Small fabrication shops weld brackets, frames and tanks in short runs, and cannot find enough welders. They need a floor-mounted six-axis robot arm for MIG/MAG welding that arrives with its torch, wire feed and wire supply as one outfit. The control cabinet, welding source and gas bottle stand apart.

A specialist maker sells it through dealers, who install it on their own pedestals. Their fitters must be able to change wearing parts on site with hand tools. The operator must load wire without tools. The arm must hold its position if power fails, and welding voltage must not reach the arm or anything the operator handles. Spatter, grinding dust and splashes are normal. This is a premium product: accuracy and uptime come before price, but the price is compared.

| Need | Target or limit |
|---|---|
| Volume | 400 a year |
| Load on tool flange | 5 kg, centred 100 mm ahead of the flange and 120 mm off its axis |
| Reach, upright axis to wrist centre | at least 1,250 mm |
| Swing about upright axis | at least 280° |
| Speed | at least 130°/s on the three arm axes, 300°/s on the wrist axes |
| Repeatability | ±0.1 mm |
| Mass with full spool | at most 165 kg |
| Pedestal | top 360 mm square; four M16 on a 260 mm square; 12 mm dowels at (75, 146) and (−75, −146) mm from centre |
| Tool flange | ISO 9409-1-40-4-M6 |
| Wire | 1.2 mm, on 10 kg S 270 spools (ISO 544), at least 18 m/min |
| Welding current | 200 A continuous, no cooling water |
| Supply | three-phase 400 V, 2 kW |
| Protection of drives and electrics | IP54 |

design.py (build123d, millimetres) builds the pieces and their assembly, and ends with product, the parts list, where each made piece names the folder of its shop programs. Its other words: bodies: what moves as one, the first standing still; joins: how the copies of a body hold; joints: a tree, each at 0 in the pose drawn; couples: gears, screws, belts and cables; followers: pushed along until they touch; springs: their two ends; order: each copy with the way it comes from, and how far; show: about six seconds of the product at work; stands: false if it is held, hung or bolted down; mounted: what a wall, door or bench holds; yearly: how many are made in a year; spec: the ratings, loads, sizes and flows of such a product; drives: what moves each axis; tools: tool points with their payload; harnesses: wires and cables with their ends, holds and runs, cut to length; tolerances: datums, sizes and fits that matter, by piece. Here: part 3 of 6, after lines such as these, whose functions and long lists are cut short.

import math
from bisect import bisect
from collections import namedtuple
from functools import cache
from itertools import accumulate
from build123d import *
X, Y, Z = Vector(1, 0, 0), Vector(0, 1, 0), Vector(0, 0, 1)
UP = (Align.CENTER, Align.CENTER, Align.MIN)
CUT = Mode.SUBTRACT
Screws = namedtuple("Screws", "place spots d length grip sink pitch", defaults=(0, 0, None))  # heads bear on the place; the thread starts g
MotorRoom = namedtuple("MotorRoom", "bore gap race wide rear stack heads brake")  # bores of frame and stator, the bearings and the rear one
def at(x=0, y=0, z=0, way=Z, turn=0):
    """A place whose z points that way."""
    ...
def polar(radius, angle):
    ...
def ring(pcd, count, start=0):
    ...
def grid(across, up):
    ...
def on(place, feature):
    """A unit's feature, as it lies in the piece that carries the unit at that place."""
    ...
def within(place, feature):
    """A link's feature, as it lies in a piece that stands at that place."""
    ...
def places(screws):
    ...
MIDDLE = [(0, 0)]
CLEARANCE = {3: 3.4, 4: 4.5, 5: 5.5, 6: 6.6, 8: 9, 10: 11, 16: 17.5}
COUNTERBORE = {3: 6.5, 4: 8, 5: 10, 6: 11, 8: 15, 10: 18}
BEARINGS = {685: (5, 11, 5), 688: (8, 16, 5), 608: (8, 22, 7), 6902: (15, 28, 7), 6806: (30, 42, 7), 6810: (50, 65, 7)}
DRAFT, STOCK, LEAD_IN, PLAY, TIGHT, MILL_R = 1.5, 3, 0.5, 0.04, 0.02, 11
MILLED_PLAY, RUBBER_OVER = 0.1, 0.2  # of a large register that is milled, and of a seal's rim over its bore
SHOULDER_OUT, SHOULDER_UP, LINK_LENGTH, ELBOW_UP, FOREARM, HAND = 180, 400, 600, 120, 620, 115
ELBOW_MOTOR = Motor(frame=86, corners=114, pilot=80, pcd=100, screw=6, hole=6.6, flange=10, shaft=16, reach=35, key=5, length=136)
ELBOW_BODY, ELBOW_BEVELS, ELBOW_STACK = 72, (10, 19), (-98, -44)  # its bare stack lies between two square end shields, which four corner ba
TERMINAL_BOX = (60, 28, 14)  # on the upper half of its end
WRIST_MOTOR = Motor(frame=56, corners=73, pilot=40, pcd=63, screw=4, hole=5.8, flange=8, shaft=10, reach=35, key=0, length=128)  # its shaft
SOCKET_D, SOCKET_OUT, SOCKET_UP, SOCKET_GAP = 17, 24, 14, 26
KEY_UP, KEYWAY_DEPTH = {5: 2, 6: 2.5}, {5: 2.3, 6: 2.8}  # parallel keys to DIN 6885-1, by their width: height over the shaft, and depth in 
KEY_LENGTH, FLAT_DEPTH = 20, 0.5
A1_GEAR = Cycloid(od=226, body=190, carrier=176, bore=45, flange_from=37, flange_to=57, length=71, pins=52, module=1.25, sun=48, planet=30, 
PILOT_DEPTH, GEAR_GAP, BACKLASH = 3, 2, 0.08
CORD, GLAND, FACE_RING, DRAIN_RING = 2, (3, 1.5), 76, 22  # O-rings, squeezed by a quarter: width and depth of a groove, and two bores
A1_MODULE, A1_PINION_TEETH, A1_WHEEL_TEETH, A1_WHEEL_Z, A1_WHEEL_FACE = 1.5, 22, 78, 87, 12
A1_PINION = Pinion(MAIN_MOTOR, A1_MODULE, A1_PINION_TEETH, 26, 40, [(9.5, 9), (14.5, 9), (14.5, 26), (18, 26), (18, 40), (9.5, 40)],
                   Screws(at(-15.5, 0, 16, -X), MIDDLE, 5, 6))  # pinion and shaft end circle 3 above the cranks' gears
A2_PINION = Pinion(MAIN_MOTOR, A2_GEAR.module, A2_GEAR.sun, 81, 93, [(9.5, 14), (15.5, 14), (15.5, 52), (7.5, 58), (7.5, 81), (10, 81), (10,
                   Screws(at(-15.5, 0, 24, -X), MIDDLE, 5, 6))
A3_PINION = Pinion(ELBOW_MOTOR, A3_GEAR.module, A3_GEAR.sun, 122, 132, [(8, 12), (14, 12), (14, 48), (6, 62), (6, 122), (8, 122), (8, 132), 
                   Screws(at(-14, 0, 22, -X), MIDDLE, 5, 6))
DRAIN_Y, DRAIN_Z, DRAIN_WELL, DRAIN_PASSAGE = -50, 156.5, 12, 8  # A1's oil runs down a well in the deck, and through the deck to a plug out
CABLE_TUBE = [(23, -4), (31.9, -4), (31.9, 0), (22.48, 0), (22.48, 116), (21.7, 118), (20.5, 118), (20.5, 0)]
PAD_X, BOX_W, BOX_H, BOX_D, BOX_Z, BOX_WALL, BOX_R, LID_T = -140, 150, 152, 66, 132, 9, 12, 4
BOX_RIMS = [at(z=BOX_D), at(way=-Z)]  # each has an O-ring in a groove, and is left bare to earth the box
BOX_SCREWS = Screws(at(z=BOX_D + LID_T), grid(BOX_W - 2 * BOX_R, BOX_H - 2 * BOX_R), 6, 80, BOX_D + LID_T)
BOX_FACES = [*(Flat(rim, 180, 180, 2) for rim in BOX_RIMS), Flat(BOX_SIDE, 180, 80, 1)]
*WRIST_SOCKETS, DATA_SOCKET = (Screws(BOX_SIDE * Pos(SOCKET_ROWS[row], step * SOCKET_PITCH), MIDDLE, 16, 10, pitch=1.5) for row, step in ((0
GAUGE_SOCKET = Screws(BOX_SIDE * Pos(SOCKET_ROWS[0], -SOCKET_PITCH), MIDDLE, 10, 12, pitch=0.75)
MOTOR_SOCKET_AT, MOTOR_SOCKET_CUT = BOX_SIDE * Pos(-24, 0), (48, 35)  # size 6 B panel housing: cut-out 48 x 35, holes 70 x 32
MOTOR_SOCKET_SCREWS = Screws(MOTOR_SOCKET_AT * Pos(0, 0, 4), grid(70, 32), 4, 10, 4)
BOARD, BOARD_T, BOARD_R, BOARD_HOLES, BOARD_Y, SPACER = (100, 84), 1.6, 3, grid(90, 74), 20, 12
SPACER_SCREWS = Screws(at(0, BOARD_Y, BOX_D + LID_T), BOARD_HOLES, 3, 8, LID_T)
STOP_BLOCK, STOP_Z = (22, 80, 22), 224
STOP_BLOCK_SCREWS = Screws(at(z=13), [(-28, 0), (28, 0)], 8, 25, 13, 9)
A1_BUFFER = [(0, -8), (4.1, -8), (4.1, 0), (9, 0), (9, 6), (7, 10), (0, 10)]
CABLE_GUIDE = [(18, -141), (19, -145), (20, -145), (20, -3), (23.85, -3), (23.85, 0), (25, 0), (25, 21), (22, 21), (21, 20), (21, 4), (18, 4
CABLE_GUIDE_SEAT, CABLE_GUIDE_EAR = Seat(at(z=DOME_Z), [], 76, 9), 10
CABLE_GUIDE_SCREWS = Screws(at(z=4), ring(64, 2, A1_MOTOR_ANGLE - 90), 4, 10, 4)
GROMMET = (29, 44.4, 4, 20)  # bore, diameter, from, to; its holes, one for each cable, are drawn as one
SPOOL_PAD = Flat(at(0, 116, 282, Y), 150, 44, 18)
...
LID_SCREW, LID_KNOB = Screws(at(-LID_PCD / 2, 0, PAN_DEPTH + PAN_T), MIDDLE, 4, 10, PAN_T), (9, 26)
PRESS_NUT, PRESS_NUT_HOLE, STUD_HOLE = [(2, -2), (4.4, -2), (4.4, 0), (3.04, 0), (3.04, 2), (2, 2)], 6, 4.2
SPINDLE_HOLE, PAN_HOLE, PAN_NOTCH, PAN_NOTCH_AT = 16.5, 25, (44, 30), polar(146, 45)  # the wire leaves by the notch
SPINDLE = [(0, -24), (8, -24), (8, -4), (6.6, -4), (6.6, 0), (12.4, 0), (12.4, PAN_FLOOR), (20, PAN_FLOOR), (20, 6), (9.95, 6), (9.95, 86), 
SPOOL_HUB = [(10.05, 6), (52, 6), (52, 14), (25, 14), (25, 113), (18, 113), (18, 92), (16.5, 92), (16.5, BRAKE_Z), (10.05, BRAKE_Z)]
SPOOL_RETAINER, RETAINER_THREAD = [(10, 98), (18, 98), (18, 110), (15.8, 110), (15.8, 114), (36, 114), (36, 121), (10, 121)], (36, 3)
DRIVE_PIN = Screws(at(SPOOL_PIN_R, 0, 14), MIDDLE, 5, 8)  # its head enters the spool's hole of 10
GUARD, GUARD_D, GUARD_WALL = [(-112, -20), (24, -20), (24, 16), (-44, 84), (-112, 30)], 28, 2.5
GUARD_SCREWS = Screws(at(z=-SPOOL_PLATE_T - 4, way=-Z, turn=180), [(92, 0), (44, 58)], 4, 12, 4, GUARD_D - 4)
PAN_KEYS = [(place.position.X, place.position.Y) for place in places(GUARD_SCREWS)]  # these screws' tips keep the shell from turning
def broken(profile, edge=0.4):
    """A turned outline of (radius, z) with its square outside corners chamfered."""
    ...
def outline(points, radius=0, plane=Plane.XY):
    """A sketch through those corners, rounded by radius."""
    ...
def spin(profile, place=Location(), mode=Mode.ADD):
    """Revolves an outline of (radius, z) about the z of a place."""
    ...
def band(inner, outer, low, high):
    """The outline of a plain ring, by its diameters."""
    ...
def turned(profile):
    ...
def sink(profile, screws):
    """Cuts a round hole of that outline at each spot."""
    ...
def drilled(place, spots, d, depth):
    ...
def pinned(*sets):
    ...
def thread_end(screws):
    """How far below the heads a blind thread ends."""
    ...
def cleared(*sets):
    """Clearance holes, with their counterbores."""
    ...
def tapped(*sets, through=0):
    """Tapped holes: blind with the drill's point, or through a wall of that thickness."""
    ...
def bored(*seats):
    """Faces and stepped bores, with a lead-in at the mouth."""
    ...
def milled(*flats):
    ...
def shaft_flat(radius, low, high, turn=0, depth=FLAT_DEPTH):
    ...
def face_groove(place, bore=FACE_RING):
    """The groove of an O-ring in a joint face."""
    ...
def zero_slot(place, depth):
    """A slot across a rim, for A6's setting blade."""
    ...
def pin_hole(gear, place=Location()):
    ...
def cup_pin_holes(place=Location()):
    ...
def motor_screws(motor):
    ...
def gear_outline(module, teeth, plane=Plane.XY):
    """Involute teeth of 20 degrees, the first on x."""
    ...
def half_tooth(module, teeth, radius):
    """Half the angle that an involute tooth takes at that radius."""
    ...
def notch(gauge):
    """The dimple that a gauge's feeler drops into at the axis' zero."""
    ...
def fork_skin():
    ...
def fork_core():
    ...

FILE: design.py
def make_wrist_fork():
    with BuildPart() as fork:
        add(fork_skin())
        add(fork_core(), mode=CUT)
        bored(FORK_BORE, *FORK_WASHER_SEATS, *A5_BUFFER_SEATS, *FORK_SPOTS)
        spin(band(FORK_SKIRT[0], 110, -FORK_SKIRT[1], 1), FORK_BORE.place, CUT)
        cleared(on(FORK_HUB_AT, FORK_SCREWS))
        tapped(*FORK_PLUGS, through=14)
        for side in (RIGHT, LEFT):
            milled(on(side, CHEEK_FACE))
            bored(on(side, HEAD_SEAT), on(side, CROSS_SEAT))
            tapped(on(side, HEAD_SCREWS), through=8)
            tapped(on(side * COVER_AT, COVER_SCREWS), on(side * IDLER_AT, IDLER_SCREW), through=12)
            tapped(on(side * Pos(CROSS_X, 0), CARTRIDGE_SCREWS))
        notch(Pos(-FOREARM, 0, -ELBOW_UP) * A4_GAUGE.place)
    return fork.part


@cache
def swivel_skin():
    with BuildPart() as skin:
        half = [(SWIVEL_R, SWIVEL_HALF - 3), (SWIVEL_R - 3, SWIVEL_HALF + 0.8), (0, SWIVEL_HALF + 2)]
        spin([*((r, -z) for r, z in half[::-1]), *half], RIGHT * Rot(0, 0, 180))
        spin(SWIVEL_NECK, ON_FLANGE)
    return skin.part


@cache
def swivel_core():
    with BuildPart() as core:
        spin([(0, 0), (9, 0), (9, 44), (14, 44), (14, 60), (24, 60), (24, 125), (0, 125)], ON_FLANGE)
        spin(band(0, 19, -1, 60), LEFT)
        spin(band(0, 40, CUP_FLOOR + STOCK, 60), RIGHT)
    return core.part


def make_swivel_housing():
    with BuildPart() as swivel:
        add(swivel_skin())
        add(swivel_core(), mode=CUT)
        bored(SWIVEL_RIGHT, SWIVEL_LEFT, SWIVEL_FRONT, *SWIVEL_SPOTS)
        tapped(on(A6_AT, A6_UNIT_SCREWS), on(RIGHT, CUP_SCREWS), SWIVEL_PLUGS)
        cup_pin_holes(RIGHT)
        for place, way in zip(places(SWIVEL_PLUGS), GREASE_WAYS):
            drilled(place, MIDDLE, *way)
        zero_slot(SWIVEL_ZERO, ZERO_SLOT)
        notch(LEFT * A5_GAUGE.place)
    return swivel.part


def cover_outline(inset=0, z=0):
    """The outline of a belt cover, round both pulleys."""
    head, tail = COVER_R - inset, COVER_TAIL_R - inset
    angle = 90 + math.degrees(math.asin((head - tail) / -CROSS_X))
    (ax, ay), (bx, by) = polar(head, angle), polar(tail, angle)
    with BuildSketch(Plane.XY.offset(z)) as sketch:
        with BuildLine():
            ThreePointArc((ax, -ay), (head, 0), (ax, ay))
            Line((ax, ay), (CROSS_X + bx, by))
            ThreePointArc((CROSS_X + bx, by), (CROSS_X - tail, 0), (CROSS_X + bx, -by))
            Line((CROSS_X + bx, -by), (ax, -ay))
        make_face()
    return sketch.sketch


@cache
def cover_core():
    with BuildPart() as room:
        loft([cover_outline(COVER_WALL - 0.3, -1.5), cover_outline(COVER_WALL + 0.5, COVER_H - COVER_WALL)])
        fillet(room.edges().group_by(Axis.Z)[-1], COVER_EDGE - COVER_WALL)
        sink([(0, -2), (6, -2), (7, COVER_H), (0, COVER_H)], COVER_SCREWS._replace(place=Location()))
    return room.part


@cache
def cover_skin():
    with BuildPart() as skin:
        loft([cover_outline(0, -1.5), cover_outline(0.7, COVER_H)])
        fillet(skin.edges().group_by(Axis.Z)[-1], COVER_EDGE)
    return skin.part


def make_belt_cover():
    with BuildPart() as cover:
        add(cover_skin())
        add(cover_core(), mode=CUT)
        split(bisect_by=Plane.XY)
        cleared(COVER_SCREWS)
        bored(COVER_HOLE)
    return cover.part


@cache
def box_skin():
    with BuildPart() as skin:
        extrude(outline(grid(BOX_W, BOX_H), BOX_R, Plane.XY.offset(BOX_D / 2)), BOX_D / 2 + 2, both=True, taper=DRAFT)
        x, y, corner = BOX_W / 2 - BOX_WALL, BOX_H / 2 - BOX_WALL, 11
        quarter = [(x, y - corner), (x - corner, y - corner), (x - corner, y)]
        room = [*quarter, *((-u, v) for u, v in quarter[::-1]), *((-u, -v) for u, v in quarter), *((u, -v) for u, v in quarter[::-1])]
        extrude(outline(room, 5, Plane.XY.offset(BOX_D / 2)), BOX_D / 2 + 2, both=True, taper=-DRAFT, mode=CUT)
    return skin.part


def box_seal_line(grow=0, place=Location()):
    """The middle of the box's rim, where its O-ring lies."""
    return outline(grid(BOX_W - BOX_WALL + grow, BOX_H - BOX_WALL + grow), BOX_R + (grow - BOX_WALL) / 2, Plane(place))


def socket_cut_out():
    return outline(grid(*MOTOR_SOCKET_CUT), 4.5, Plane(MOTOR_SOCKET_AT))


def make_connector_box():
    with BuildPart() as box:
        add(box_skin())
        milled(*BOX_FACES)
        cleared(BOX_SCREWS)
        for rim in BOX_RIMS:
            extrude(box_seal_line(GLAND[0], rim) - box_seal_line(-GLAND[0], rim), -GLAND[1], mode=CUT)
        extrude(socket_cut_out(), -BOX_WALL, mode=CUT)
        tapped(MOTOR_SOCKET_SCREWS)
        tapped(*WRIST_SOCKETS, DATA_SOCKET, GAUGE_SOCKET, through=BOX_WALL)
    return box.part


# ---------------------------------------------------------------- machined pieces of the arm

def lathed(profile):
    """A piece that is only turned."""
    return turned(broken(profile))


def pinion_of(pinion):
    motor = pinion.motor
    with BuildPart() as piece:
        spin(broken(pinion.profile))
        with BuildSketch(Plane.XY.offset(pinion.start)):
            Circle(pinion.module * pinion.teeth)
            add(gear_outline(pinion.module, pinion.teeth), mode=CUT)
        extrude(amount=pinion.end - pinion.start, mode=CUT)
        Box(motor.shaft / 2 + KEYWAY_DEPTH[motor.key], motor.key, motor.reach, align=(Align.MIN, Align.CENTER, Align.MIN), mode=CUT)
        tapped(pinion.screw, through=pinion.screw.length + 1)
    return piece.part


def make_a1_pinion():
    return pinion_of(A1_PINION)


def make_a2_pinion():
    return pinion_of(A2_PINION)


def make_a3_pinion():
    return pinion_of(A3_PINION)


def make_cable_tube():
    return lathed(CABLE_TUBE)


def make_cable_guide():
    (x, y), _ = CABLE_GUIDE_SCREWS.spots
    with BuildPart() as guide:
        with BuildSketch():
            SlotCenterPoint((0, 0), (x, y), CABLE_GUIDE_EAR)
            Circle(GROMMET[1] / 2 + 1, mode=CUT)
        extrude(amount=CABLE_GUIDE_SCREWS.grip)
        spin(CABLE_GUIDE)
        cleared(CABLE_GUIDE_SCREWS)
    return guide.part


def make_hub_cover():
    with BuildPart() as cover:
        spin(broken(HUB_COVER))
        cleared(HUB_COVER_SCREWS)
        tapped(A2_PLUGS, through=11)
    return cover.part


def make_stop_block():
    depth, width, height = STOP_BLOCK
    with BuildPart() as block:
        extrude(outline(grid(width, height), 3), depth)
        cleared(STOP_BLOCK_SCREWS)
    return block.part


def make_a1_buffer():
    return lathed(A1_BUFFER)


def make_a2_buffer():
    return lathed(STOP_BUFFERS[0])


def make_a3_buffer():
    return lathed(STOP_BUFFERS[1])


def make_gauge_post():
    with BuildPart() as post:
        extrude(outline(grid(POST_W, POST_T), 2), POST_H)
        cleared(POST_SCREWS)
        tapped(POST_GAUGE, through=POST_T)
    return post.part


def make_gauge_cartridge():
    (radius, low), (_, high) = GAUGE[5:7]
    with BuildPart() as cartridge:
        spin(broken(GAUGE))
        for turn in range(30, 360, 60):
            shaft_flat(radius, low, high, turn, radius - GAUGE_FLATS / 2)
    return cartridge.part


def make_gauge_feeler():
    return lathed(FEELER)


def coil(spring):
    return turned(band(spring.d - 2 * spring.wire, spring.d, 0, spring.fitted))


def make_feeler_spring():
    return coil(FEELER_SPRING)


def make_gauge_cap():
    (width, depth), (radius, top) = CAP_SLOT, GAUGE_CAP[3]
    with BuildPart() as cap:
        spin(broken(GAUGE_CAP))
        with Locations((0, 0, top - depth)):
            Box(3 * radius, width, depth, align=UP, mode=CUT)
    return cap.part


def make_motor_plate():
    width, height, corner = MOTOR_PLATE
    with BuildPart() as plate:
        extrude(outline(grid(width, height), corner, Plane(at(0, MOTOR_PLATE_Y, MOTOR_Z))), PLATE_T)
        bored(PLATE_SEAT, *PLATE_PILOTS)
        cleared(MOTOR_PLATE_SCREWS)
        tapped(STOOL_SCREWS, *(on(place, WRIST_MOTOR_SCREWS) for place in WRIST_MOTORS_AT[:2]), through=PLATE_T)
        drilled(PLATE_SEAT.place, PLATE_DOWELS, DOWEL[0], PLATE_T)
    return plate.part


def make_motor_stool():
    with BuildPart() as stool:
        extrude(outline(grid(WRIST_MOTOR.frame, WRIST_MOTOR.frame), 6, Plane.XY.offset(MOTOR_Z)), -STOOL_L)
        bored(*STOOL_SEATS)
        cleared(STOOL_SCREWS)
    return stool.part


def make_a4_drive_tube():
    with BuildPart() as tube:
        spin(broken(A4_TUBE))
        tapped(*A4_TUBE_SCREWS, through=6)
    return tube.part


def make_a5_drive_tube():
    with BuildPart() as tube:
        spin(broken(A5_TUBE))
        drilled(BOND_HOLE, MIDDLE, BOND_HOLE_D, 4)
        for flat in A5_TUBE_FLATS:
            shaft_flat(7.5, *flat)
    return tube.part


def make_a6_drive_rod():
    with BuildPart() as rod:
        spin(broken(A6_ROD))
        shaft_flat(4, COUPLING_Z - 8, COUPLING_Z - 2)
        pin_hole(SMALL_MITRE, ROD_GEAR_AT)
    return rod.part


def make_steady_bush():
    return lathed(STEADY_BUSH)


def make_a4_input_hub():
    with BuildPart() as hub:
        spin(broken(A4_INPUT_HUB))
        cleared(within(at(z=A4_IN), A4_INPUT_SCREWS))
    return hub.part


def make_a4_output_hub():
    with BuildPart() as hub:
        spin(broken(A4_OUTPUT_HUB))
        cleared(within(at(z=A4_UNIT.out_z), A4_OUTPUT_SCREWS))
        tapped(FORK_SCREWS, through=11)
        face_groove(HUB_FACE, HUB_RING)
    return hub.part

def make_bearing_cartridge():
    with BuildPart() as cartridge:
        spin(broken(CARTRIDGE))
        cleared(CARTRIDGE_SCREWS)
    return cartridge.part


def make_trunnion():
    with BuildPart() as trunnion:
        spin(broken(TRUNNION))
        cleared(HEAD_SCREWS)
        tapped(A5_GAUGE, through=CHEEK_OUT - CHEEK_IN)
    return trunnion.part


def make_trunnion_shim():
    with BuildPart() as shim:
        spin(band(*TRUNNION_SHIM))
        cleared(HEAD_SCREWS)
    return shim.part


def make_a5_carrier():
    with BuildPart() as carrier:
        spin(broken(A5_CARRIER))
        cleared(HEAD_SCREWS)
        tapped(SPLINE_SCREWS, through=6)
    return carrier.part


def make_a5_cap():
    with BuildPart() as cap:
        spin(broken(A5_CAP))
        spin(band(*A5_CAP_RECESS), mode=CUT)
        cleared(SPLINE_SCREWS)
    return cap.part


def make_cup_clamp():
    with BuildPart() as clamp:
        spin(broken(CUP_CLAMP))
        cleared(CUP_SCREWS)
        cup_pin_holes()
    return clamp.part


def pulley_shaft(profile):
    with BuildPart() as shaft:
        spin(broken(profile))
        shaft_flat(4, PULLEY_Z + 3, PULLEY_Z + 9)
    return shaft.part


def make_wave_shaft():
    with BuildPart() as shaft:
        add(pulley_shaft(WAVE_SHAFT))
        shaft_flat(4, *WAVE_FLAT)
    return shaft.part


def cross_shaft(profile, gear):
    with BuildPart() as shaft:
        add(pulley_shaft(profile))
        pin_hole(gear)
    return shaft.part


def make_a5_cross_shaft():
    return cross_shaft(A5_CROSS_SHAFT, CROSS_MITRE)


def make_a6_cross_shaft():
    return cross_shaft(A6_CROSS_SHAFT, SMALL_MITRE)


def make_idler_bush():
    with BuildPart() as bush:
        spin(broken(IDLER_BUSH))
        for turn in (90, -90):
            shaft_flat(IDLER_FLATS / 2 + 1, -1, IDLER_Z - 1.5, turn, 1)
        cleared(IDLER_SCREW)
    return bush.part


def make_a6_input_shaft():
    with BuildPart() as shaft:
        spin(broken(A6_INPUT_SHAFT))
        cleared(on(at(z=A6_X), A6_INPUT_SCREWS))
        pin_hole(SMALL_MITRE)
    return shaft.part


def make_tool_flange():
    with BuildPart() as flange:
        spin(broken(TOOL_FLANGE))
        cleared(FLANGE_SCREWS)
        tapped(TORCH_ARM_SCREWS, through=13)
        drilled(at(), FLANGE_PIN_AT, FLANGE_PIN[0], 7)
        zero_slot(FLANGE_ZERO, 13)
    return flange.part


def make_box_lid():
    with BuildPart() as lid:
        with BuildSketch(Plane.XY.offset(BOX_D)):
            RectangleRounded(BOX_W - 2, BOX_H - 2, BOX_R - 1)
        extrude(amount=LID_T)
        cleared(BOX_SCREWS, SPACER_SCREWS)
        tapped(LID_EARTH_SCREW, through=LID_T)
    return lid.part


def resolver_nets(axis):
    return "EXC_HI", "EXC_LO", f"SIN_{axis}_HI", f"SIN_{axis}_LO", f"COS_{axis}_HI", f"COS_{axis}_LO", f"TEMP_{axis}", "GND", "SCREEN"


def make_converter_board():
    with BuildPart() as board:
        extrude(outline(grid(*BOARD), BOARD_R), BOARD_T)
        drilled(at(z=BOARD_T), BOARD_HOLES, 3.2, BOARD_T)
    return board.part


def make_cover_gasket():
    with BuildPart() as gasket:
        with BuildSketch():
            add(cover_outline())
            add(cover_outline(COVER_WALL), mode=CUT)
            with Locations(*COVER_SCREWS.spots):
                Circle(6)
                Circle(CLEARANCE[COVER_SCREWS.d] / 2, mode=CUT)
        extrude(amount=GASKET_SHEET)
    return gasket.part


# ---------------------------------------------------------------- torch

def make_torch_adapter():
    with BuildPart() as adapter:
        spin(broken(ADAPTER))
        cleared(TORCH_ARM_SCREWS)
        drilled(at(z=ADAPTER_T), FLANGE_PIN_AT + ARM_PIN_AT, FLANGE_PIN[0], ADAPTER_T)
    return adapter.part


def make_insulating_bush():
    return lathed(ARM_BUSH)


def make_torch_arm():
    with BuildPart() as arm:
        with BuildSketch(Plane.XY.offset(ADAPTER_T)) as plan:
            Circle(27)
            Rectangle(TORCH_ARM_W, TORCH_ARM_H, align=(Align.CENTER, Align.MIN))
            fillet(plan.vertices().filter_by(lambda v: v.Y > 1), 7)
        extrude(amount=TORCH_ARM_T)
        bored(TORCH_ARM_SEAT)
        drilled(at(z=ADAPTER_T + 7), ARM_PIN_AT, FLANGE_PIN[0], 7)
        drilled(at(z=ADAPTER_T + TORCH_ARM_T), TORCH_ARM_SCREWS.spots, ARM_BUSH_HOLE, TORCH_ARM_T)
        cleared(within(ON_FLANGE, HOLDER_SCREW))
        tapped(within(ON_FLANGE, FOOT_SCREW), through=TORCH_ARM_T)
    return arm.part


def make_torch_holder():
    with BuildPart() as holder:
        extrude(outline(HOLDER, 4.5, Plane.XZ), HOLDER_T / 2, both=True)
        tapped(HOLDER_SCREW)
        cleared(FOOT_SCREW)
        tapped(TORCH_CLAMP_SCREWS, through=HOLDER_T)
    return holder.part


def make_torch_clamp():
    with BuildPart() as clamp:
        with BuildSketch(Plane(TORCH_AT).offset(TORCH_CLAMP_X)):
            add(outline(TORCH_CLAMP, 3.5))
        extrude(amount=TORCH_CLAMP_L)
        bored(TORCH_CLAMP_SEAT)
        drilled(TORCH_AT * SENSOR_PIN_AT, MIDDLE, INDEX_PIN[0], INDEX_PIN[1] / 2 + 1)
        with Locations(TORCH_AT * Pos(0, 0, TORCH_CLAMP_X)):
            Box(40, SLIT, TORCH_CLAMP_L, align=(Align.MAX, Align.CENTER, Align.MIN), mode=CUT)
        cleared(TORCH_CLAMP_SCREWS, PINCH_SCREWS)
        tapped(PINCH_SCREWS, through=22)
    return clamp.part


def make_neck_holder():
    with BuildPart() as holder:
        spin(broken(NECK_HOLDER))
        cleared(NECK_HOLDER_SCREWS)
        drilled(NECK_PIN_AT, MIDDLE, *INDEX_PIN)
    return holder.part


def make_neck_nut():
    return lathed(NECK_NUT)


def make_torch_cable_boot():
    with BuildPart() as boot:
        for diameters, mode in ((BOOT_TAPER, Mode.ADD), ([BOOT_BORE] * len(BOOT_TAPER), CUT)):
            for station, d in zip(BOOT_STATIONS, diameters):
                with BuildSketch(Plane(station)):
                    Circle(d / 2)
            loft(mode=mode)
        spin(band(*BOOT_CUFF))
    return boot.part


def make_neck_plug():
    return lathed(NECK_PLUG)


def make_thrust_ring():
    return lathed(THRUST_RING)


def keyway_outline():
    width, length = KEYWAY
    return outline(grid(width, 2 * length), 1.6, Plane(at(0, NECK_COLLAR[1][0], NECK_X, Y)))


def make_neck_collar():
    with BuildPart() as collar:
        spin(broken(NECK_COLLAR))
        extrude(keyway_outline(), -4, mode=CUT)
    return collar.part


def swan_neck(bore, d, start, beyond=0):
    """A tube along the torch's neck, from that x to so far beyond the neck's end."""
    with BuildPart() as tube:
        with BuildLine(Plane.XZ) as path:
            run = Line((start, TORCH_Z), (NECK_X + NECK_RUN, TORCH_Z))
            bend = JernArc(run @ 1, run % 1, NECK_R, -NECK_BEND)
            Line(bend @ 1, bend @ 1 + (bend % 1) * (NECK_END + beyond))
        with BuildSketch(Plane(TORCH_AT).offset(start)):
            Circle(d / 2)
            Circle(bore / 2, mode=CUT)
        sweep(path=path.line)
    return tube.part


def make_torch_neck():
    return swan_neck(NECK_D - 2 * NECK_WALL, NECK_D, NECK_X)


def make_neck_conductor():
    with BuildPart() as conductor:
        add(swan_neck(CONDUCTOR_D - 2 * CONDUCTOR_WALL, CONDUCTOR_D, CONDUCTOR_X, CONDUCTOR_OUT))
        drilled(TIP_AT * Pos(0, 0, CONDUCTOR_OUT), MIDDLE, *NECK_THREAD[::2])
    return conductor.part


def make_neck_sleeve():
    return swan_neck(CONDUCTOR_D + PLAY, NECK_D - 2 * NECK_WALL - PLAY, THRUST_RING[-1][1], CONDUCTOR_OUT - 0.1)


def make_insulator():
    return lathed(INSULATOR)


def make_nozzle_seat():
    return lathed(NOZZLE_SEAT)


def make_tip_holder():
    with BuildPart() as holder:
        spin(broken(TIP_HOLDER))
        for way in (X, Y):
            drilled(at(z=GAS_HOLE_Z, way=way) * Pos(0, 0, 9), MIDDLE, GAS_HOLE_D, 18)
    return holder.part


def make_contact_tip():
    return lathed(CONTACT_TIP)


# ---------------------------------------------------------------- wire feeder and spool

def bent_leg(plane, thickness, radius, reach, width):
    """A bend from an upright sheet (x 0 to -thickness, up to y = 0) into a level leg that runs toward +x."""
    with BuildSketch(plane) as side:
        with Locations((radius, 0)):
            Circle(radius + thickness)
            Circle(radius, mode=CUT)
            Rectangle(2 * radius + thickness, 2 * radius + thickness, align=(Align.MAX, Align.MIN), mode=Mode.INTERSECT)
        with Locations((radius, radius)):
            Rectangle(reach - radius, thickness, align=(Align.MIN, Align.MIN))
    extrude(side.sketch, width)


def make_feeder_bracket():
    rear, front, left = BRACKET_SHELF
    with BuildPart() as bracket:
        extrude(outline(BRACKET_CHEEK, 8, Plane.XZ.offset(-BRACKET_Y)), BRACKET_T)
        bent_leg(Plane(at(rear, BRACKET_Y, BRACKET_TOP - BRACKET_R, X)), BRACKET_T, BRACKET_R, left - BRACKET_Y, front - rear)
        cleared(BRACKET_SCREWS)
        tapped(STAND_SCREWS, on(VALVE_AT, VALVE_SCREWS), *(on(place, CLAMP_SCREWS) for place in ARM_CLAMPS), through=BRACKET_T)
    return bracket.part


def stand_leg(edge):
    """The outline of one leg in the forearm's x and z, from the end of its bend up to that edge."""
    root = STAND_Z + STAND_T + STAND_R
    corners = [(FEEDER_AT * Pos(corner)).position for corner in edge]
    with BuildSketch() as leg:
        add(outline([*((x, root) for x in STAND_ENDS), *((corner.X, corner.Z) for corner in corners)]))
        fillet(leg.vertices().filter_by(lambda corner: corner.Y > root + 1), 4)
        with Locations(*((place.position.X, place.position.Z) for place in places(on(FEEDER_AT, FEEDER_SCREWS)))):
            Circle(CLEARANCE[FEEDER_SCREWS.d] / 2, mode=CUT)
    return leg.sketch


def make_feeder_stand():
    (rear, front), back = STAND_ENDS, FEEDER_AT.position.Y
    with BuildPart() as stand:
        with BuildSketch(Plane(at(rear, back - FEEDER_W / 2, STAND_Z + STAND_T + STAND_R, X))):
            with Locations((0, STAND_R)):
                RectangleRounded(FEEDER_W + 2 * STAND_T, 4 * STAND_R + 2 * STAND_T, STAND_R + STAND_T)
                RectangleRounded(FEEDER_W, 4 * STAND_R, STAND_R, mode=CUT)
            split(bisect_by=Plane.XZ)
        extrude(amount=front - rear)
        for edge, y in zip(STAND_EDGES, (back + STAND_T, back - FEEDER_W)):
            extrude(Plane.XZ.offset(-y) * stand_leg(edge), STAND_T, dir=-Y)
        cleared(STAND_SCREWS)
    return stand.part


def open_slot(place, width, length, depth, turn=180):
    """A slot from that place outward."""
    with BuildSketch(Plane(place * Rot(0, 0, turn))) as slot:
        SlotCenterPoint((length / 2, 0), (0, 0), width)
    extrude(slot.sketch, -depth, mode=CUT)


def tapered(d, length, draft=MOULD_DRAFT):
    """The outline of a moulded boss or hole that has that diameter at z = 0, and widens along its length."""
    return [(0, 0), (d / 2, 0), (d / 2 + abs(length) * math.tan(math.radians(draft)), length), (0, length)]


@cache
def feeder_skin():
    rim = Plane.XY.offset(FEEDER_W)
    with BuildPart() as skin:
        extrude(outline(FEEDER_PLAN, FEEDER_R, rim), -FEEDER_W, taper=MOULD_DRAFT)
        fillet(skin.edges().group_by(Axis.Z)[0], 3)
        feet = [(at(x, y, FEEDER_W, turn=90), FEEDER_FOOT, FEEDER_W) for x, y in FEEDER_SCREWS.spots]
        ears = [(place * Rot(0, 0, turn), *INSERT_BOSS) for place, turn in zip(DOOR_INSERTS, (225, 0))]
        for place, d, depth in feet + ears:
            with BuildSketch(Plane(place)):
                SlotCenterPoint((d / 2, 0), (0, 0), d)
            extrude(amount=-depth, taper=MOULD_DRAFT)
        with BuildSketch(Plane(DOOR_INSERTS[0])):
            SlotCenterPoint((DOOR_PEG_AHEAD / 2, 0), (0, 0), DOOR_PEG + 2)
        extrude(amount=-FEEDER_BACK, taper=MOULD_DRAFT)
        spin(band(0, DOOR_PEG, 0, DOOR_T), DOOR_INSERTS[0] * Pos(DOOR_PEG_AHEAD, 0))
        spin(tapered(INLET_BOSS, -9), INLET_SCREW.place)
    return skin.part


@cache
def feeder_core():
    """What the core half forms: the room round the outlet's bosses, the slots in the rim, and the holes along the pull."""
    with BuildPart() as core:
        with BuildSketch(Plane.XY.offset(FEEDER_W)):
            add(outline(FEEDER_PLAN, FEEDER_R))
            offset(amount=-FEEDER_WALL)
        extrude(amount=FEEDER_BACK - FEEDER_W, taper=MOULD_DRAFT)
        fillet(core.edges().group_by(Axis.Z)[0], 1)
        for place in OUTLET_INSERTS:
            spin(tapered(INSERT_BOSS[0] - 1, -INSERT_BOSS[1]), place, CUT)
        extrude(outline(grid(3, 10), 1, Plane(OUTLET_REST)), -INSERT_BOSS[1], taper=-MOULD_DRAFT, mode=CUT)
        for place, width in WALL_SLOTS:
            high, half = FEEDER_W - place.position.Z, width / 2
            with BuildSketch(Plane(place)) as slot:
                add(outline([(-half, -half), (half, -half), (half + 2.2, high), (-half - 2.2, high)]))
                fillet(slot.vertices().group_by(Axis.Y)[0], half - 1)
            extrude(amount=18)
        for place in DOOR_INSERTS + OUTLET_INSERTS:
            spin(band(0, INSERT[1], -INSERT[2] - 1, 0), place)
        for place in PIVOT_RELIEFS:
            spin(band(0, PIVOT_RELIEF[0], -PIVOT_RELIEF[1], 0), place)
        holes = [(FEED_MOTOR_AT, FEED_PILOT), (OUTLET_AT * GAS_PORT.place, 11), *((place, CLEARANCE[FEED_MOTOR_SCREWS.d]) for place in places(on(FEED_MOTOR_AT, FEED_MOTOR_SCREWS)))]
        for place, d in holes:
            spin(tapered(d, FEEDER_BACK), at(place.position.X, place.position.Y))
        for x, y in FEEDER_SCREWS.spots:
            spin(tapered(CLEARANCE[FEEDER_SCREWS.d], FEEDER_W, 0.6), at(x, y))
    return core.part


@cache
def feeder_slide():
    """What the slide forms: the tensioner's slot, and the inlet's hole."""
    with BuildPart() as slide:
        extrude(outline(grid(*KNOB_SLOT[:2]), 2, Plane(KNOB_SLOT_AT)), KNOB_SLOT[2], taper=-MOULD_DRAFT)
        spin(tapered(7.5, 13), INLET_SCREW.place * Pos(0, 0, -13))
    return slide.part


def make_feeder_housing():
    with BuildPart() as housing:
        add(feeder_skin())
        add(feeder_core(), mode=CUT)
        add(feeder_slide(), mode=CUT)
        tapped(INLET_SCREW, through=INLET_SCREW.length + 1)
    return housing.part


def make_drive_plate():
    with BuildPart() as plate:
        extrude(outline(grid(*DRIVE_PLATE), 6, Plane(at(ROLL_X, DRIVE_PLATE_Y, FEEDER_BACK))), DRIVE_PLATE_Z - FEEDER_BACK)
        drilled(FEED_MOTOR_AT * Pos(0, 0, DRIVE_PLATE_Z), MIDDLE, FEED_PILOT, DRIVE_PLATE_Z)
        cleared(on(FEED_MOTOR_AT, FEED_MOTOR_SCREWS))
        tapped(LEVER_PIVOT.screw, EYE_PIVOT.screw, through=DRIVE_PLATE_Z)
    return plate.part


def make_feeder_door():
    width, length, turn = DOOR_SLOT
    with BuildPart() as door:
        extrude(outline(DOOR_PLAN, 6, Plane.XY.offset(FEEDER_W)), DOOR_T)
        drilled(DOOR_PIVOT.screw.place * Pos(0, 0, DOOR_T), MIDDLE, DOOR_WASHER[0], DOOR_T)
        open_slot(DOOR_SCREW.place, width, length, DOOR_T, turn)
    return door.part


def make_feed_roll():
    return lathed(FEED_ROLL)


def make_roll_bush():
    return lathed(ROLL_BUSH)


def make_roll_hub():
    with BuildPart() as hub:
        spin(broken(ROLL_HUB))
        tapped(FEED_ROLL_SCREW, through=7)
    return hub.part


def lever_outline():
    (tip, tail), low, high = LEVER_ENDS, LEVER_Y - LEVER_W / 2, LEVER_Y + LEVER_W / 2
    return outline([(tip, low), (6, low), (tail, low + 4), (tail, high + 3), (16, high + 3), (SPRING_X + 10, high), (tip + 1, high), (tip, high - 1)], plane=Plane.XY.offset(LEVER_Z))


def make_pressure_lever():
    with BuildPart() as lever:
        extrude(lever_outline(), LEVER_T)
        drilled(LEVER_PIVOT.screw.place * Pos(0, 0, LEVER_PIVOT.length), MIDDLE, LEVER_PIVOT.d, LEVER_PIVOT.length)
        drilled(ROLL_PIN_AT, MIDDLE, *ROLL_PIN)
        with BuildSketch(Plane(at(ROLL_X, LEVER_Y, WIRE_Z, Y))):
            SlotOverall(*ROLL_SLOT)
        extrude(amount=LEVER_W, both=True, mode=CUT)
        open_slot(FORK_SEAT.place, FORK_W, FORK_W, LEVER_W)
        bored(FORK_SEAT)
    return lever.part


def make_pressure_tyre():
    return lathed(band(*PRESSURE_TYRE))


def make_tyre_bush():
    return lathed(band(*TYRE_BUSH))


def make_thrust_sleeve():
    return lathed(THRUST_SLEEVE)


def make_pressure_spring():
    return coil(PRESSURE_SPRING)


def make_wire_guide():
    with BuildPart() as guide:
        spin(broken(WIRE_GUIDE))
        tapped(GUIDE_SCREW, through=10)
    return guide.part


def make_power_outlet():
    with BuildPart() as outlet:
        spin(broken(OUTLET))
        for turn, flat in zip((90, -90), OUTLET_FLATS):
            shaft_flat(21, -1, OUTLET_L + 1, turn, 21 - flat)
        cleared(OUTLET_SCREWS)
        tapped(POWER_SCREW, through=sum(OUTLET_FLATS))
        tapped(GAS_PORT)
        drilled(GAS_PORT.place, MIDDLE, *GAS_PASSAGE)
    return outlet.part


def make_spool_plate():
    y = SPOOL_PAD.place.position.Y
    with BuildPart() as plate:
        extrude(outline(SPOOL_PLATE, 10, Plane.XZ.offset(-y)), -SPOOL_PLATE_T)
        bent_leg(Plane(at(GUIDE_X - SPOOL_TAB_W / 2, y + SPOOL_PLATE_T, SPOOL_TOP, X)), SPOOL_PLATE_T, SPOOL_TAB_R, SPOOL_TAB_L, SPOOL_TAB_W)
        cleared(SPOOL_PLATE_SCREWS, LINER_SCREW)
        drilled(SPOOL_AT, MIDDLE, SPINDLE_HOLE, SPOOL_PLATE_T)
        tapped(on(SPOOL_AT, GUARD_SCREWS), through=SPOOL_PLATE_T)
    return plate.part


def pan_form(depth, grow=0):
    """The hollow of a spool shell, or with grow its outside."""
    with BuildPart() as form:
        spin([(0, PAN_FLOOR - grow), (PAN_R + grow, PAN_FLOOR - grow), (PAN_MOUTH + grow, depth - grow), (PAN_RIM, depth - grow), (PAN_RIM, depth + 20), (0, depth + 20)])
        rims = form.edges().filter_by(GeomType.CIRCLE).sort_by(SortBy.RADIUS)
        fillet(rims[0], PAN_EDGE + grow)
        fillet(rims[1], 4 - grow)
    return form.part


def pan(depth):
    with BuildPart() as shell:
        add(pan_form(depth, PAN_T))
        add(pan_form(depth), mode=CUT)
        drilled(at(z=depth), [PAN_NOTCH_AT], *PAN_NOTCH)
    return shell.part


def keyholes():
    """The narrow and the wide end of each."""
    return [[at(*polar(LID_PCD / 2, turn + twist), LID_DEPTH) for twist in (0, LID_TWIST)] for turn in range(0, 360, 90)]


def make_spool_lid():
    with BuildPart() as lid:
        add(pan(LID_DEPTH))
        with BuildSketch(Plane.XY.offset(LID_DEPTH)):
            for ends in keyholes():
                narrow, wide = (Vector(end.position.X, end.position.Y) for end in ends)
                SlotCenterPoint((narrow + wide) / 2, wide, KEYHOLE[1])
                with Locations(wide):
                    Circle(KEYHOLE[0] / 2)
        extrude(amount=-PAN_T, mode=CUT)
    return lid.part


def make_spool_shell():
    with BuildPart() as shell:
        add(pan(PAN_DEPTH))
        for place in LID_STUDS_AT:
            drilled(place, MIDDLE, STUD_HOLE, PAN_T)
        drilled(LID_SCREW.place, MIDDLE, PRESS_NUT_HOLE, 2 * PAN_T)
        drilled(at(z=PAN_FLOOR), MIDDLE, PAN_HOLE, PAN_FLOOR)
        drilled(at(z=PAN_FLOOR), PAN_KEYS, CLEARANCE[GUARD_SCREWS.d], PAN_FLOOR)
    return shell.part


def make_spool_spindle():
    return lathed(SPINDLE)


def make_spool_hub():
    with BuildPart() as hub:
        spin(broken(SPOOL_HUB))
        tapped(DRIVE_PIN, through=8)
    return hub.part

def make_spool_retainer():
    return lathed(SPOOL_RETAINER)


def guard_form(wall=0):
    """The spindle guard's outside with its two screw wells, or with wall the room inside it."""
    with BuildPart() as form:
        with BuildSketch(Plane.XY.offset(-SPOOL_PLATE_T)):
            add(outline(GUARD, 10))
            if wall:
                offset(amount=-wall)
        extrude(amount=wall - GUARD_D, taper=DRAFT)
        fillet(form.edges().group_by(Axis.Z)[0], 5 - wall)
        for place in places(GUARD_SCREWS):
            spin(tapered(COUNTERBORE[GUARD_SCREWS.d] + 2 * wall, GUARD_D), place * Pos(0, 0, -GUARD_SCREWS.grip if wall else 0), CUT)
        fillet([edge for mouth in form.faces().sort_by(Axis.Z)[0].inner_wires() for edge in mouth.edges()], 4 - wall)
    return form.part


def make_spindle_guard():
    with BuildPart() as guard:
        add(guard_form())
        add(guard_form(GUARD_WALL), mode=CUT)
        cleared(GUARD_SCREWS._replace(sink=0))
    return guard.part


# ---------------------------------------------------------------- bought units

def motor_sockets(motor, way):
    """The mouths of the power and the resolver socket, which are turned that way."""
    spots = [(0, -SOCKET_GAP / 2), (0, SOCKET_GAP / 2)] if way.Y else [(-SOCKET_GAP / 2, 0), (SOCKET_GAP / 2, 0)]
    return [at(*(Vector(motor.frame / 2 + SOCKET_UP * (not way.X), y, z + 27 - motor.length) + way * SOCKET_OUT), way) for y, z in spots]


def motor_room(motor):
    race, wide = 2 * motor.shaft + 4, motor.flange - 1
    if motor is ELBOW_MOTOR:  # its brake lies at the shaft's end
        return MotorRoom(ELBOW_BODY - 10, 41, race, wide, 22 - motor.length, ELBOW_STACK, 6, (ELBOW_STACK[1] + 8, -6.3 - wide))
    rear = -round(0.62 * motor.length)
    return MotorRoom(round(0.8 * motor.frame), round(0.48 * motor.frame), race, wide, rear, (rear + wide + 10, -12 - wide), 8, (23 - motor.length, rear - 4.3))


def finish_motor(motor, way, width):
    """Flange, pilot and sockets on a body of that width, and the room inside."""
    bore, _, race, wide, rear, *_ = motor_room(motor)
    with BuildSketch() as flange:
        Rectangle(motor.frame, motor.frame)
        Circle(motor.corners / 2, mode=Mode.INTERSECT)
    extrude(flange.sketch, -motor.flange)
    spin(band(0, motor.pilot - TIGHT, 0, 2.5))
    for mouth in motor_sockets(motor, way):
        foot = (mouth * Pos(0, 0, -SOCKET_OUT)).position
        with Locations((width / 2 - 2, foot.Y / 2, foot.Z)):
            Box(16, 18, 20)
        with Locations(foot):
            Box(20, 22, 22)
        spin(band(0, SOCKET_D, -SOCKET_OUT, 0), mouth)
        spin(band(SOCKET_D - 6, SOCKET_D - 3, -10, 0), mouth, CUT)
    seal, cap = motor.shaft / 2 + 0.2, 22 - motor.length
    brake = [(bore / 2, rear), (bore / 2, cap)] if rear > cap else []
    spin([(0, 3), (seal, 3), (seal, -2), (race / 2, -2), (race / 2, -2 - wide), (bore / 2, -2 - wide), (bore / 2, rear + wide), (race / 2, rear + wide),
          (race / 2, rear), *brake, (18.5, cap), (18.5, 3 - motor.length), (0, 3 - motor.length)], mode=CUT)
    drilled(at(), motor_screws(motor).spots, motor.hole, motor.flange)


def bevelled(width, bevel, z):
    """A square with its corners cut off."""
    with BuildSketch(Plane.XY.offset(z)) as square:
        Rectangle(width, width)
        chamfer(square.vertices(), bevel)
    return square.sketch


def elbow_stack():
    low, high = ELBOW_STACK
    with BuildPart() as stack:
        extrude(bevelled(ELBOW_BODY, ELBOW_BEVELS[1], low), high - low)
    return stack.part


def make_elbow_motor_housing():
    motor, (across, up, deep) = ELBOW_MOTOR, TERMINAL_BOX
    with BuildPart() as housing:
        extrude(bevelled(ELBOW_BODY, ELBOW_BEVELS[0], -motor.length), motor.length - motor.flange)
        add(elbow_stack(), mode=CUT)
        extrude(outline(grid(across, up), 2, Plane(at(0, -up / 2 - 2, -motor.length))), -deep)
        finish_motor(motor, X, ELBOW_BODY)
    return housing.part


def make_motor_housing(motor, way):
    with BuildPart() as housing:
        with BuildSketch(Plane.XY.offset(-motor.flange)):
            RectangleRounded(motor.frame - 2, motor.frame - 2, 0.24 * motor.frame)
            with PolarLocations(motor.pcd / 2 + 5, 4, 45):
                Circle(motor.hole + 4.7, mode=CUT)
        extrude(amount=motor.flange + 52 - motor.length)
        with BuildSketch(Plane.XY.offset(52 - motor.length)) as cap:
            Rectangle(motor.frame, motor.frame)
            Rectangle(*[motor.pcd - 1.7 * motor.hole] * 2, rotation=45, mode=Mode.INTERSECT)
            fillet(cap.vertices(), 0.2 * motor.frame)
        extrude(amount=-52)
        fillet(housing.edges().group_by(Axis.Z)[0], 0.12 * motor.frame)
        finish_motor(motor, way, motor.frame)
    return housing.part


@cache
def make_motor_stator(motor):
    room = motor_room(motor)
    low, high = room.stack
    with BuildPart() as stator:
        add(elbow_stack() if motor is ELBOW_MOTOR else turned(band(0, room.bore, low, high)))
        spin(band(0, room.gap, low, high), mode=CUT)
        spin(band(room.gap + 5, room.bore - 4, low - room.heads, high + room.heads))  # end windings
    return stator.part


@cache
def make_motor_rotor(motor):
    room = motor_room(motor)
    with BuildPart() as rotor:
        spin(broken(band(0, motor.shaft - TIGHT, 5 - motor.length, motor.reach)))
        spin(band(0, room.gap - 1.2, *room.stack))  # magnets
        spin(band(0, room.bore - 8, room.brake[1] + 0.3, room.brake[1] + 4))  # brake disc
        spin(band(0, 21, 6 - motor.length, 20 - motor.length))  # resolver rotor
        if motor.key:
            with BuildSketch(Plane(at(0, 0, motor.reach - 3 - KEY_LENGTH / 2, X))):
                SlotOverall(KEY_LENGTH, motor.key - TIGHT, rotation=90)
            extrude(amount=motor.shaft / 2 + KEY_UP[motor.key])
        else:
            shaft_flat(motor.shaft / 2, 4, motor.reach)
    return rotor.part


@cache
def make_motor_bearings(motor):
    _, _, race, wide, rear, *_ = motor_room(motor)
    with BuildPart() as pair:
        for low in (-2 - wide, rear):
            spin(broken(band(motor.shaft + PLAY, race, low, low + wide)))
    return pair.part


@cache
def make_motor_brake(motor):
    room = motor_room(motor)
    return turned(band(motor.shaft + 6, room.bore, *room.brake))


@cache
def make_motor_resolver(motor):
    return turned(band(21.6, 37, 5 - motor.length, 21 - motor.length))


def crank_places(gear):
    return [Rot(0, 0, turn) * Pos(gear.module * (gear.sun + gear.planet) / 2, 0) * Rot(0, 0, (1 - gear.planet % 2) * 180 / gear.planet) for turn in (0, 180)]


def disc_room(gear):
    """Where the discs begin and end, the radius of the ring pins, and the circle and diameter of the carrier's posts."""
    return round(0.38 * gear.length), round(0.82 * gear.length), gear.carrier / 68, (gear.bore + gear.carrier - 12) / 2, round(0.2 * gear.carrier)


def make_cycloid_case(gear, screws):
    low, high, pin, _, _ = disc_room(gear)
    with BuildPart() as case:
        spin(broken(band(gear.carrier + 0.6, gear.body, 8, gear.length)))
        spin(broken(band(gear.body - 4, gear.od, gear.flange_from, gear.flange_to)))
        spin(band(gear.body - 3, gear.body + 1, gear.flange_to + 3, gear.flange_to + 5.8), mode=CUT)
        with Locations((0, 0, low)), PolarLocations(gear.carrier / 2 + 0.3, gear.pins, 180 / gear.pins):
            Cylinder(pin, high - low, align=UP)
        cleared(screws)
    return case.part


def make_cycloid_bearings(gear):
    low, high, _, _, _ = disc_room(gear)
    with BuildPart() as pair:
        for start, end in ((low - 8, low), (high, gear.length + 0.5)):
            spin(broken(band(gear.carrier - 12 + PLAY, gear.carrier + 0.6, start, end)))
    return pair.part


def make_cycloid_carrier(gear, screws, *pins):
    low, high, _, posts, post = disc_room(gear)
    with BuildPart() as carrier:
        spin(broken(band(gear.bore, gear.carrier - TIGHT, 0, low - 8.2)))
        spin(band(gear.bore, gear.carrier - 12, 1, low))
        spin(band(gear.bore, gear.carrier - 12, high, gear.length))
        with Locations((0, 0, low)), PolarLocations(posts / 2, 2, 90):
            Cylinder(post / 2, high - low, align=UP)
        for place in crank_places(gear):
            spin(band(0, gear.crank + 2 * PLAY, 4, gear.length), place, CUT)
        sink(band(0, screws.d, -thread_end(screws), -screws.grip), screws)
        pinned(*pins)
        if gear is A1_GEAR:
            spin(band(0, DRAIN_WELL, 0, gear.length), Pos(0, DRAIN_Y), CUT)
    return carrier.part


def make_cycloid_discs(gear):
    low, high, pin, posts, post = disc_room(gear)
    lobes, tip = gear.pins - 1, gear.carrier / 2 - pin
    with BuildSketch() as plan:
        with BuildLine():
            for k in range(2 * lobes):
                ThreePointArc(*(polar(tip - pin * drop, 180 * (k + step) / lobes) for step, drop in ((0, 0.5), (0.5, k % 2), (1, 0.5))))
        make_face()
        Circle(gear.bore / 2 + 2, mode=CUT)
        with PolarLocations(posts / 2, 2, 90):
            Circle(post / 2, mode=CUT)
        with Locations(*crank_places(gear)):
            Circle(gear.crank / 2 + 0.3, mode=CUT)
    with BuildPart() as discs:
        for z in (low + 0.5, (low + high) / 2 + 0.25):
            extrude(Pos(0, 0, z) * plan.sketch, (high - low) / 2 - 0.75, dir=Z)
    return discs.part


def make_cycloid_crank(gear):
    with BuildPart() as crank:
        spin(band(0, gear.crank, 4.2, gear.length + GEAR_GAP))
        extrude(gear_outline(gear.module, gear.planet, Plane.XY.offset(gear.length + GEAR_GAP)), gear.face, dir=Z)
    return crank.part


def make_centre_gear():
    gear = A1_GEAR
    with BuildPart() as wheel:
        spin(band(0, 54, gear.length + 0.2, 103))
        spin(broken(band(0, 50 + TIGHT / 2, 100, 110)))
        extrude(gear_outline(gear.module, gear.sun, Plane.XY.offset(gear.length + GEAR_GAP)), gear.face, dir=Z)
        extrude(gear_outline(A1_MODULE, A1_WHEEL_TEETH, Plane.XY.offset(A1_WHEEL_Z)), A1_WHEEL_FACE, dir=Z)
        spin(band(0, gear.bore + 1, 0, 120), mode=CUT)
    return wheel.part


def make_unit_housing(unit):
    with BuildPart() as case:
        spin(broken(band(unit.shaft + 0.9, unit.body - TIGHT, -unit.depth, unit.out_z - 1), 0.8))
        spin(band(unit.body - 2, unit.od, 0, unit.flange))
        drilled(at(z=unit.flange), ring(unit.pcd, unit.screws), 3.5, unit.flange)
        spin(band(0, unit.out_d + 0.9, 2, unit.out_z), mode=CUT)  # the output turns in here, on its crossed rollers
    return case.part


def make_unit_output(unit):
    with BuildPart() as disc:
        spin(broken(band(unit.shaft + 0.9, unit.out_d, 2.3, unit.out_z), 0.2))
        drilled(at(z=unit.out_z), ring(unit.out_pcd, unit.out_screws), 3, UNIT_THREAD)
    return disc.part


def make_unit_input(unit):
    low = unit.out_z + 1 - unit.length
    with BuildPart() as shaft:
        spin(broken(band(unit.bore, unit.shaft, low + 1, unit.out_z + 1)))
        spin(band(unit.bore, unit.in_d, low, -unit.depth - 0.4))
        drilled(at(z=low, way=-Z), ring(unit.in_pcd, 6), 3, UNIT_THREAD)
    return shaft.part


def make_circular_spline():
    with BuildPart() as spline:
        spin(broken(band(1.002 * CUP_PD, CUP_OD - TIGHT, CUP_Z, CUP_Z + CUP_W)))
        cleared(SPLINE_SCREWS)
    return spline.part


def make_flexspline():
    r, t, low, b, top = 0.4965 * CUP_PD, 0.5, CUP_FLOOR, CUP_BOSS / 2, CUP_Z + CUP_W
    with BuildPart() as cup:
        spin([(CUP_BORE / 2, low), (b, low), (b, low + t), (r - 4 * t, low + t), (r - t / 2, low + 4 * t), (r - t / 2, CUP_Z - t), (r, CUP_Z), (r, top), (r - 1.5 * t, top),
              (r - 1.5 * t, low + 4.5 * t), (r - 4.5 * t, low + 2 * t), (b, low + 2 * t), (b, low + 3.6), (CUP_BORE / 2, low + 3.6)])
        cleared(CUP_SCREWS)
        cup_pin_holes()
    return cup.part


def make_wave_generator():
    with BuildPart() as plug:
        spin(band(8.01, 0.95 * CUP_PD, CUP_Z + 0.3, CUP_Z + CUP_W - 0.3))
        spin(band(0.77 * CUP_PD, 0.87 * CUP_PD, CUP_Z, CUP_Z + 2), mode=CUT)  # gap between the races of its thin bearing
        spin(band(8.01, CUP_HUB, CUP_Z - CUP_P, CUP_Z + 1))
        spin([(0, WAVE_BEARING_Z), (5.25, WAVE_BEARING_Z), (5.25, WAVE_BEARING_Z - 1), (11.5, WAVE_BEARING_Z - 1), (11.5, CUP_Z + CUP_W), (0, CUP_Z + CUP_W)], mode=CUT)
        tapped(WAVE_SCREW, through=7)
    return plug.part


@cache
def make_mitre_gear(gear):
    cone, virtual = gear.module * gear.teeth / math.sqrt(2), gear.teeth * math.sqrt(2)
    flank = [(math.tan(math.pi / 4 + math.atan(h * gear.module / cone)), half_tooth(gear.module, virtual, cone + h * gear.module) * math.sqrt(2)) for h in (-1.25, -0.5, 0.3, 1)]
    star = [polar(r, 360 * (k + 0.25) / gear.teeth + side * angle) for k in range(gear.teeth) for side in (-1, 1) for r, angle in flank[::-side]]
    heel, toe = cone * math.sqrt(2), (cone - gear.face) * math.sqrt(2)
    rim, hollow = heel / 2 - 1.6 * gear.module, toe / 2 - 1.1 * gear.module
    with BuildPart() as wheel:
        loft([outline([(x * z, y * z) for x, y in star], plane=Plane.XY.offset(z)) for z in (toe / 3, gear.back + 1)], ruled=True)
        spin([(gear.bore / 2 + 0.005, gear.web), (hollow, gear.web), (hollow, toe - hollow), (0.6 * toe, 0.4 * toe), (0.6 * heel, 0.4 * heel), (rim, heel - rim),
              (gear.hub / 2, heel - rim), (gear.hub / 2, gear.back), (gear.bore / 2 + 0.005, gear.back)], mode=Mode.INTERSECT)
        if gear.pin_z:
            pin_hole(gear)
        else:
            tapped(TUBE_MITRE_SCREW._replace(grip=-1), through=8)
    return wheel.part


@cache
def make_spring_pin(d, length):
    wall = 0.2 * d
    with BuildPart() as pin:
        Cylinder(d / 2, length)
        chamfer(pin.edges().filter_by(GeomType.CIRCLE), wall / 2)
        Cylinder(d / 2 - wall, length, mode=CUT)
        with Locations((d / 2, 0)):
            Box(d, SPRING_PIN_SLOT, length, mode=CUT)
    return pin.part


def pulley_screw(bore, hub):
    """A pulley's set screw, which bears on the shaft's flat: in the hub, or else in a groove."""
    length = {8: 8, 10: 6, 15: 4}[bore]
    return Screws(at(bore / 2 - FLAT_DEPTH + length, 0, -hub / 2 if hub > 1 else PULLEY_W / 2, X), MIDDLE, 4, length)


@cache
def make_pulley(teeth, bore, hub, rims):
    """Of each belt's two pulleys one has no rims, so that the belt slides on."""
    tip = teeth * BELT_PITCH / (2 * math.pi) - 0.5
    with BuildPart() as pulley:
        with BuildSketch():
            Circle(tip)
            with PolarLocations(tip, teeth):
                Polygon((0.3, 1.7), (-1.95, 0.9), (-1.95, -0.9), (0.3, -1.7), align=None, mode=CUT)
        extrude(amount=PULLEY_W)
        if hub:
            spin(band(0, 22 if hub > 1 else 10.5, -hub, 0))
            spin(band(0, 4, -pulley_screw(bore, hub).length - 1, 8), pulley_screw(bore, hub).place, CUT)
        if rims:
            for z in (0, PULLEY_W - 0.6):
                spin(band(0, 2 * tip + 4, z, z + 0.6))
        spin(band(0, bore + 0.01, -hub, PULLEY_W), mode=CUT)
    return pulley.part


def toothed_belt(pitch_line, teeth):
    """A T5 belt along a clockwise pitch line, which starts at a tooth."""
    def point(along, out):
        share = along / (teeth * BELT_PITCH) % 1
        return tuple(pitch_line @ share + Z.cross(pitch_line % share) * out)[:2]

    with BuildPart() as belt:
        with BuildSketch(Plane.XY.offset((PULLEY_W - BELT_W) / 2)):
            make_face(pitch_line.offset_2d(BELT_BACK).edges())
            add(outline([point(k * BELT_PITCH + u, h) for k in range(teeth) for u, h in BELT_TOOTH]), mode=CUT)
        extrude(amount=BELT_W, dir=Z)
    return belt.part


def make_rear_belt():
    r = REAR_TEETH * BELT_PITCH / (2 * math.pi)
    with BuildLine() as path:
        span = Line((0, r), (REAR_CENTRES, r))
        wrap = JernArc(span @ 1, span % 1, r, -180)
        span = Line(wrap @ 1, (0, -r))
        JernArc(span @ 1, span % 1, r, -180)
    return toothed_belt(path.wire(), REAR_TEETH + round(2 * REAR_CENTRES / BELT_PITCH))


def make_wrist_belt():
    with BuildLine() as path:
        span = Line((-CROSS_X, -WRIST_PITCH_R), (0, -WRIST_PITCH_R))
        for radius, turn in ((WRIST_PITCH_R, -180 - IDLER_WRAP), (IDLER_PITCH_R, 2 * IDLER_WRAP)):
            wrap = JernArc(span @ 1, span % 1, radius, turn)
            span = Line(wrap @ 1, wrap @ 1 + (wrap % 1) * IDLER_SPAN)
        JernArc(span @ 1, span % 1, WRIST_PITCH_R, -180 - IDLER_WRAP)
    return toothed_belt(path.wire(), WRIST_BELT_TEETH)


def make_coupling_hub(bore):
    d, length = COUPLING
    with BuildPart() as hub:
        spin(broken(band(bore + 0.01, d, 0, length / 3)))
        for turn in (-22.5, 157.5):
            revolve(outline(band(11, d, length / 3 - 1, 2 * length / 3 - 1), plane=Plane(Rot(0, 0, turn) * Plane.XZ.location)), Axis.Z, 45)
        tapped(coupling_screw(bore)._replace(grip=-1), through=8)
    return hub.part


def coupling_screw(bore):
    return Screws(at(bore / 2 - FLAT_DEPTH + 6, 0, 5, X), MIDDLE, 4, 6)


def make_coupling_spider():
    d, length = COUPLING
    with BuildPart() as spider:
        spin(band(5, 11, length / 3, 2 * length / 3))
        for turn in range(4):
            revolve(outline(band(10, d, length / 3, 2 * length / 3), plane=Plane(Rot(0, 0, 22.5 + 90 * turn) * Plane.XZ.location)), Axis.Z, 45)
    return spider.part


@cache
def make_inner_ring(size):
    bore, outer, width = BEARINGS[size]
    return turned(band(bore, bore + 0.32 * (outer - bore), 0, width))


@cache
def make_outer_ring(size):
    bore, outer, width = BEARINGS[size]
    return turned(broken(band(bore + 0.32 * (outer - bore) + 0.1, outer, 0, width), 0.3))


@cache
def make_ring(bore, outer, width):
    """A needle bearing, shim, washer, sleeve or dowel."""
    return turned(broken(band(bore, outer, 0, width), 0.3))


@cache
def make_shaft_seal(bore, outer, width):
    """Its open side, on z = 0, faces the lubricant."""
    rim = (outer + RUBBER_OVER) / 2
    lip = [(0.12, 1), (0.12, 0.6), (-0.025, 0.3), (0.18, 0.12), (0.35, 0.12), (0.35, 0.75), (0.75, 0.75), (0.75, 0)]
    return turned([(rim, 0), (rim, width), *(((bore + r * (outer - bore)) / 2, z * width) for r, z in lip)])


@cache
def make_sealing_cap(d, width):
    rim = (d + RUBBER_OVER) / 2
    return turned([(0, 0), (rim, 0), (rim, -width), (rim - 2, -width), (rim - 2, -1.5), (0, -1.5)])


def make_wave_washer(bore, outer, sheet, height):
    wave = (height - sheet) / 2
    rims = [Edge.make_spline([(*polar(d / 2, turn), wave + polar(wave, 3 * turn)[0]) for turn in range(0, 360, 10)], periodic=True) for d in (bore, outer)]
    with BuildPart() as washer:
        extrude(Face.make_surface_from_curves(*rims), sheet, dir=Z)
    return washer.part


@cache
def make_o_ring(bore, cord=CORD):
    with BuildPart() as seal:
        Torus((bore + cord) / 2, cord / 2)
    return seal.part


def make_box_seal():
    path = box_seal_line().wire()
    with BuildPart() as seal:
        with BuildSketch(Plane(path @ 0, z_dir=path % 0)):
            Circle(CORD / 2)
        sweep(path=path)
    return seal.part


def make_feeler_clip():
    groove, outer, thick = FEELER_CLIP
    with BuildPart() as clip:
        spin(band(groove, outer, 0, thick))
        Box(outer, 0.85 * groove, thick, align=(Align.MIN, Align.CENTER, Align.MIN), mode=CUT)
    return clip.part


def hexagon(across, low, high, mode=Mode.ADD):
    extrude(outline(ring(across / math.cos(math.pi / 6), 6), plane=Plane.XY.offset(low)), high - low, mode=mode)
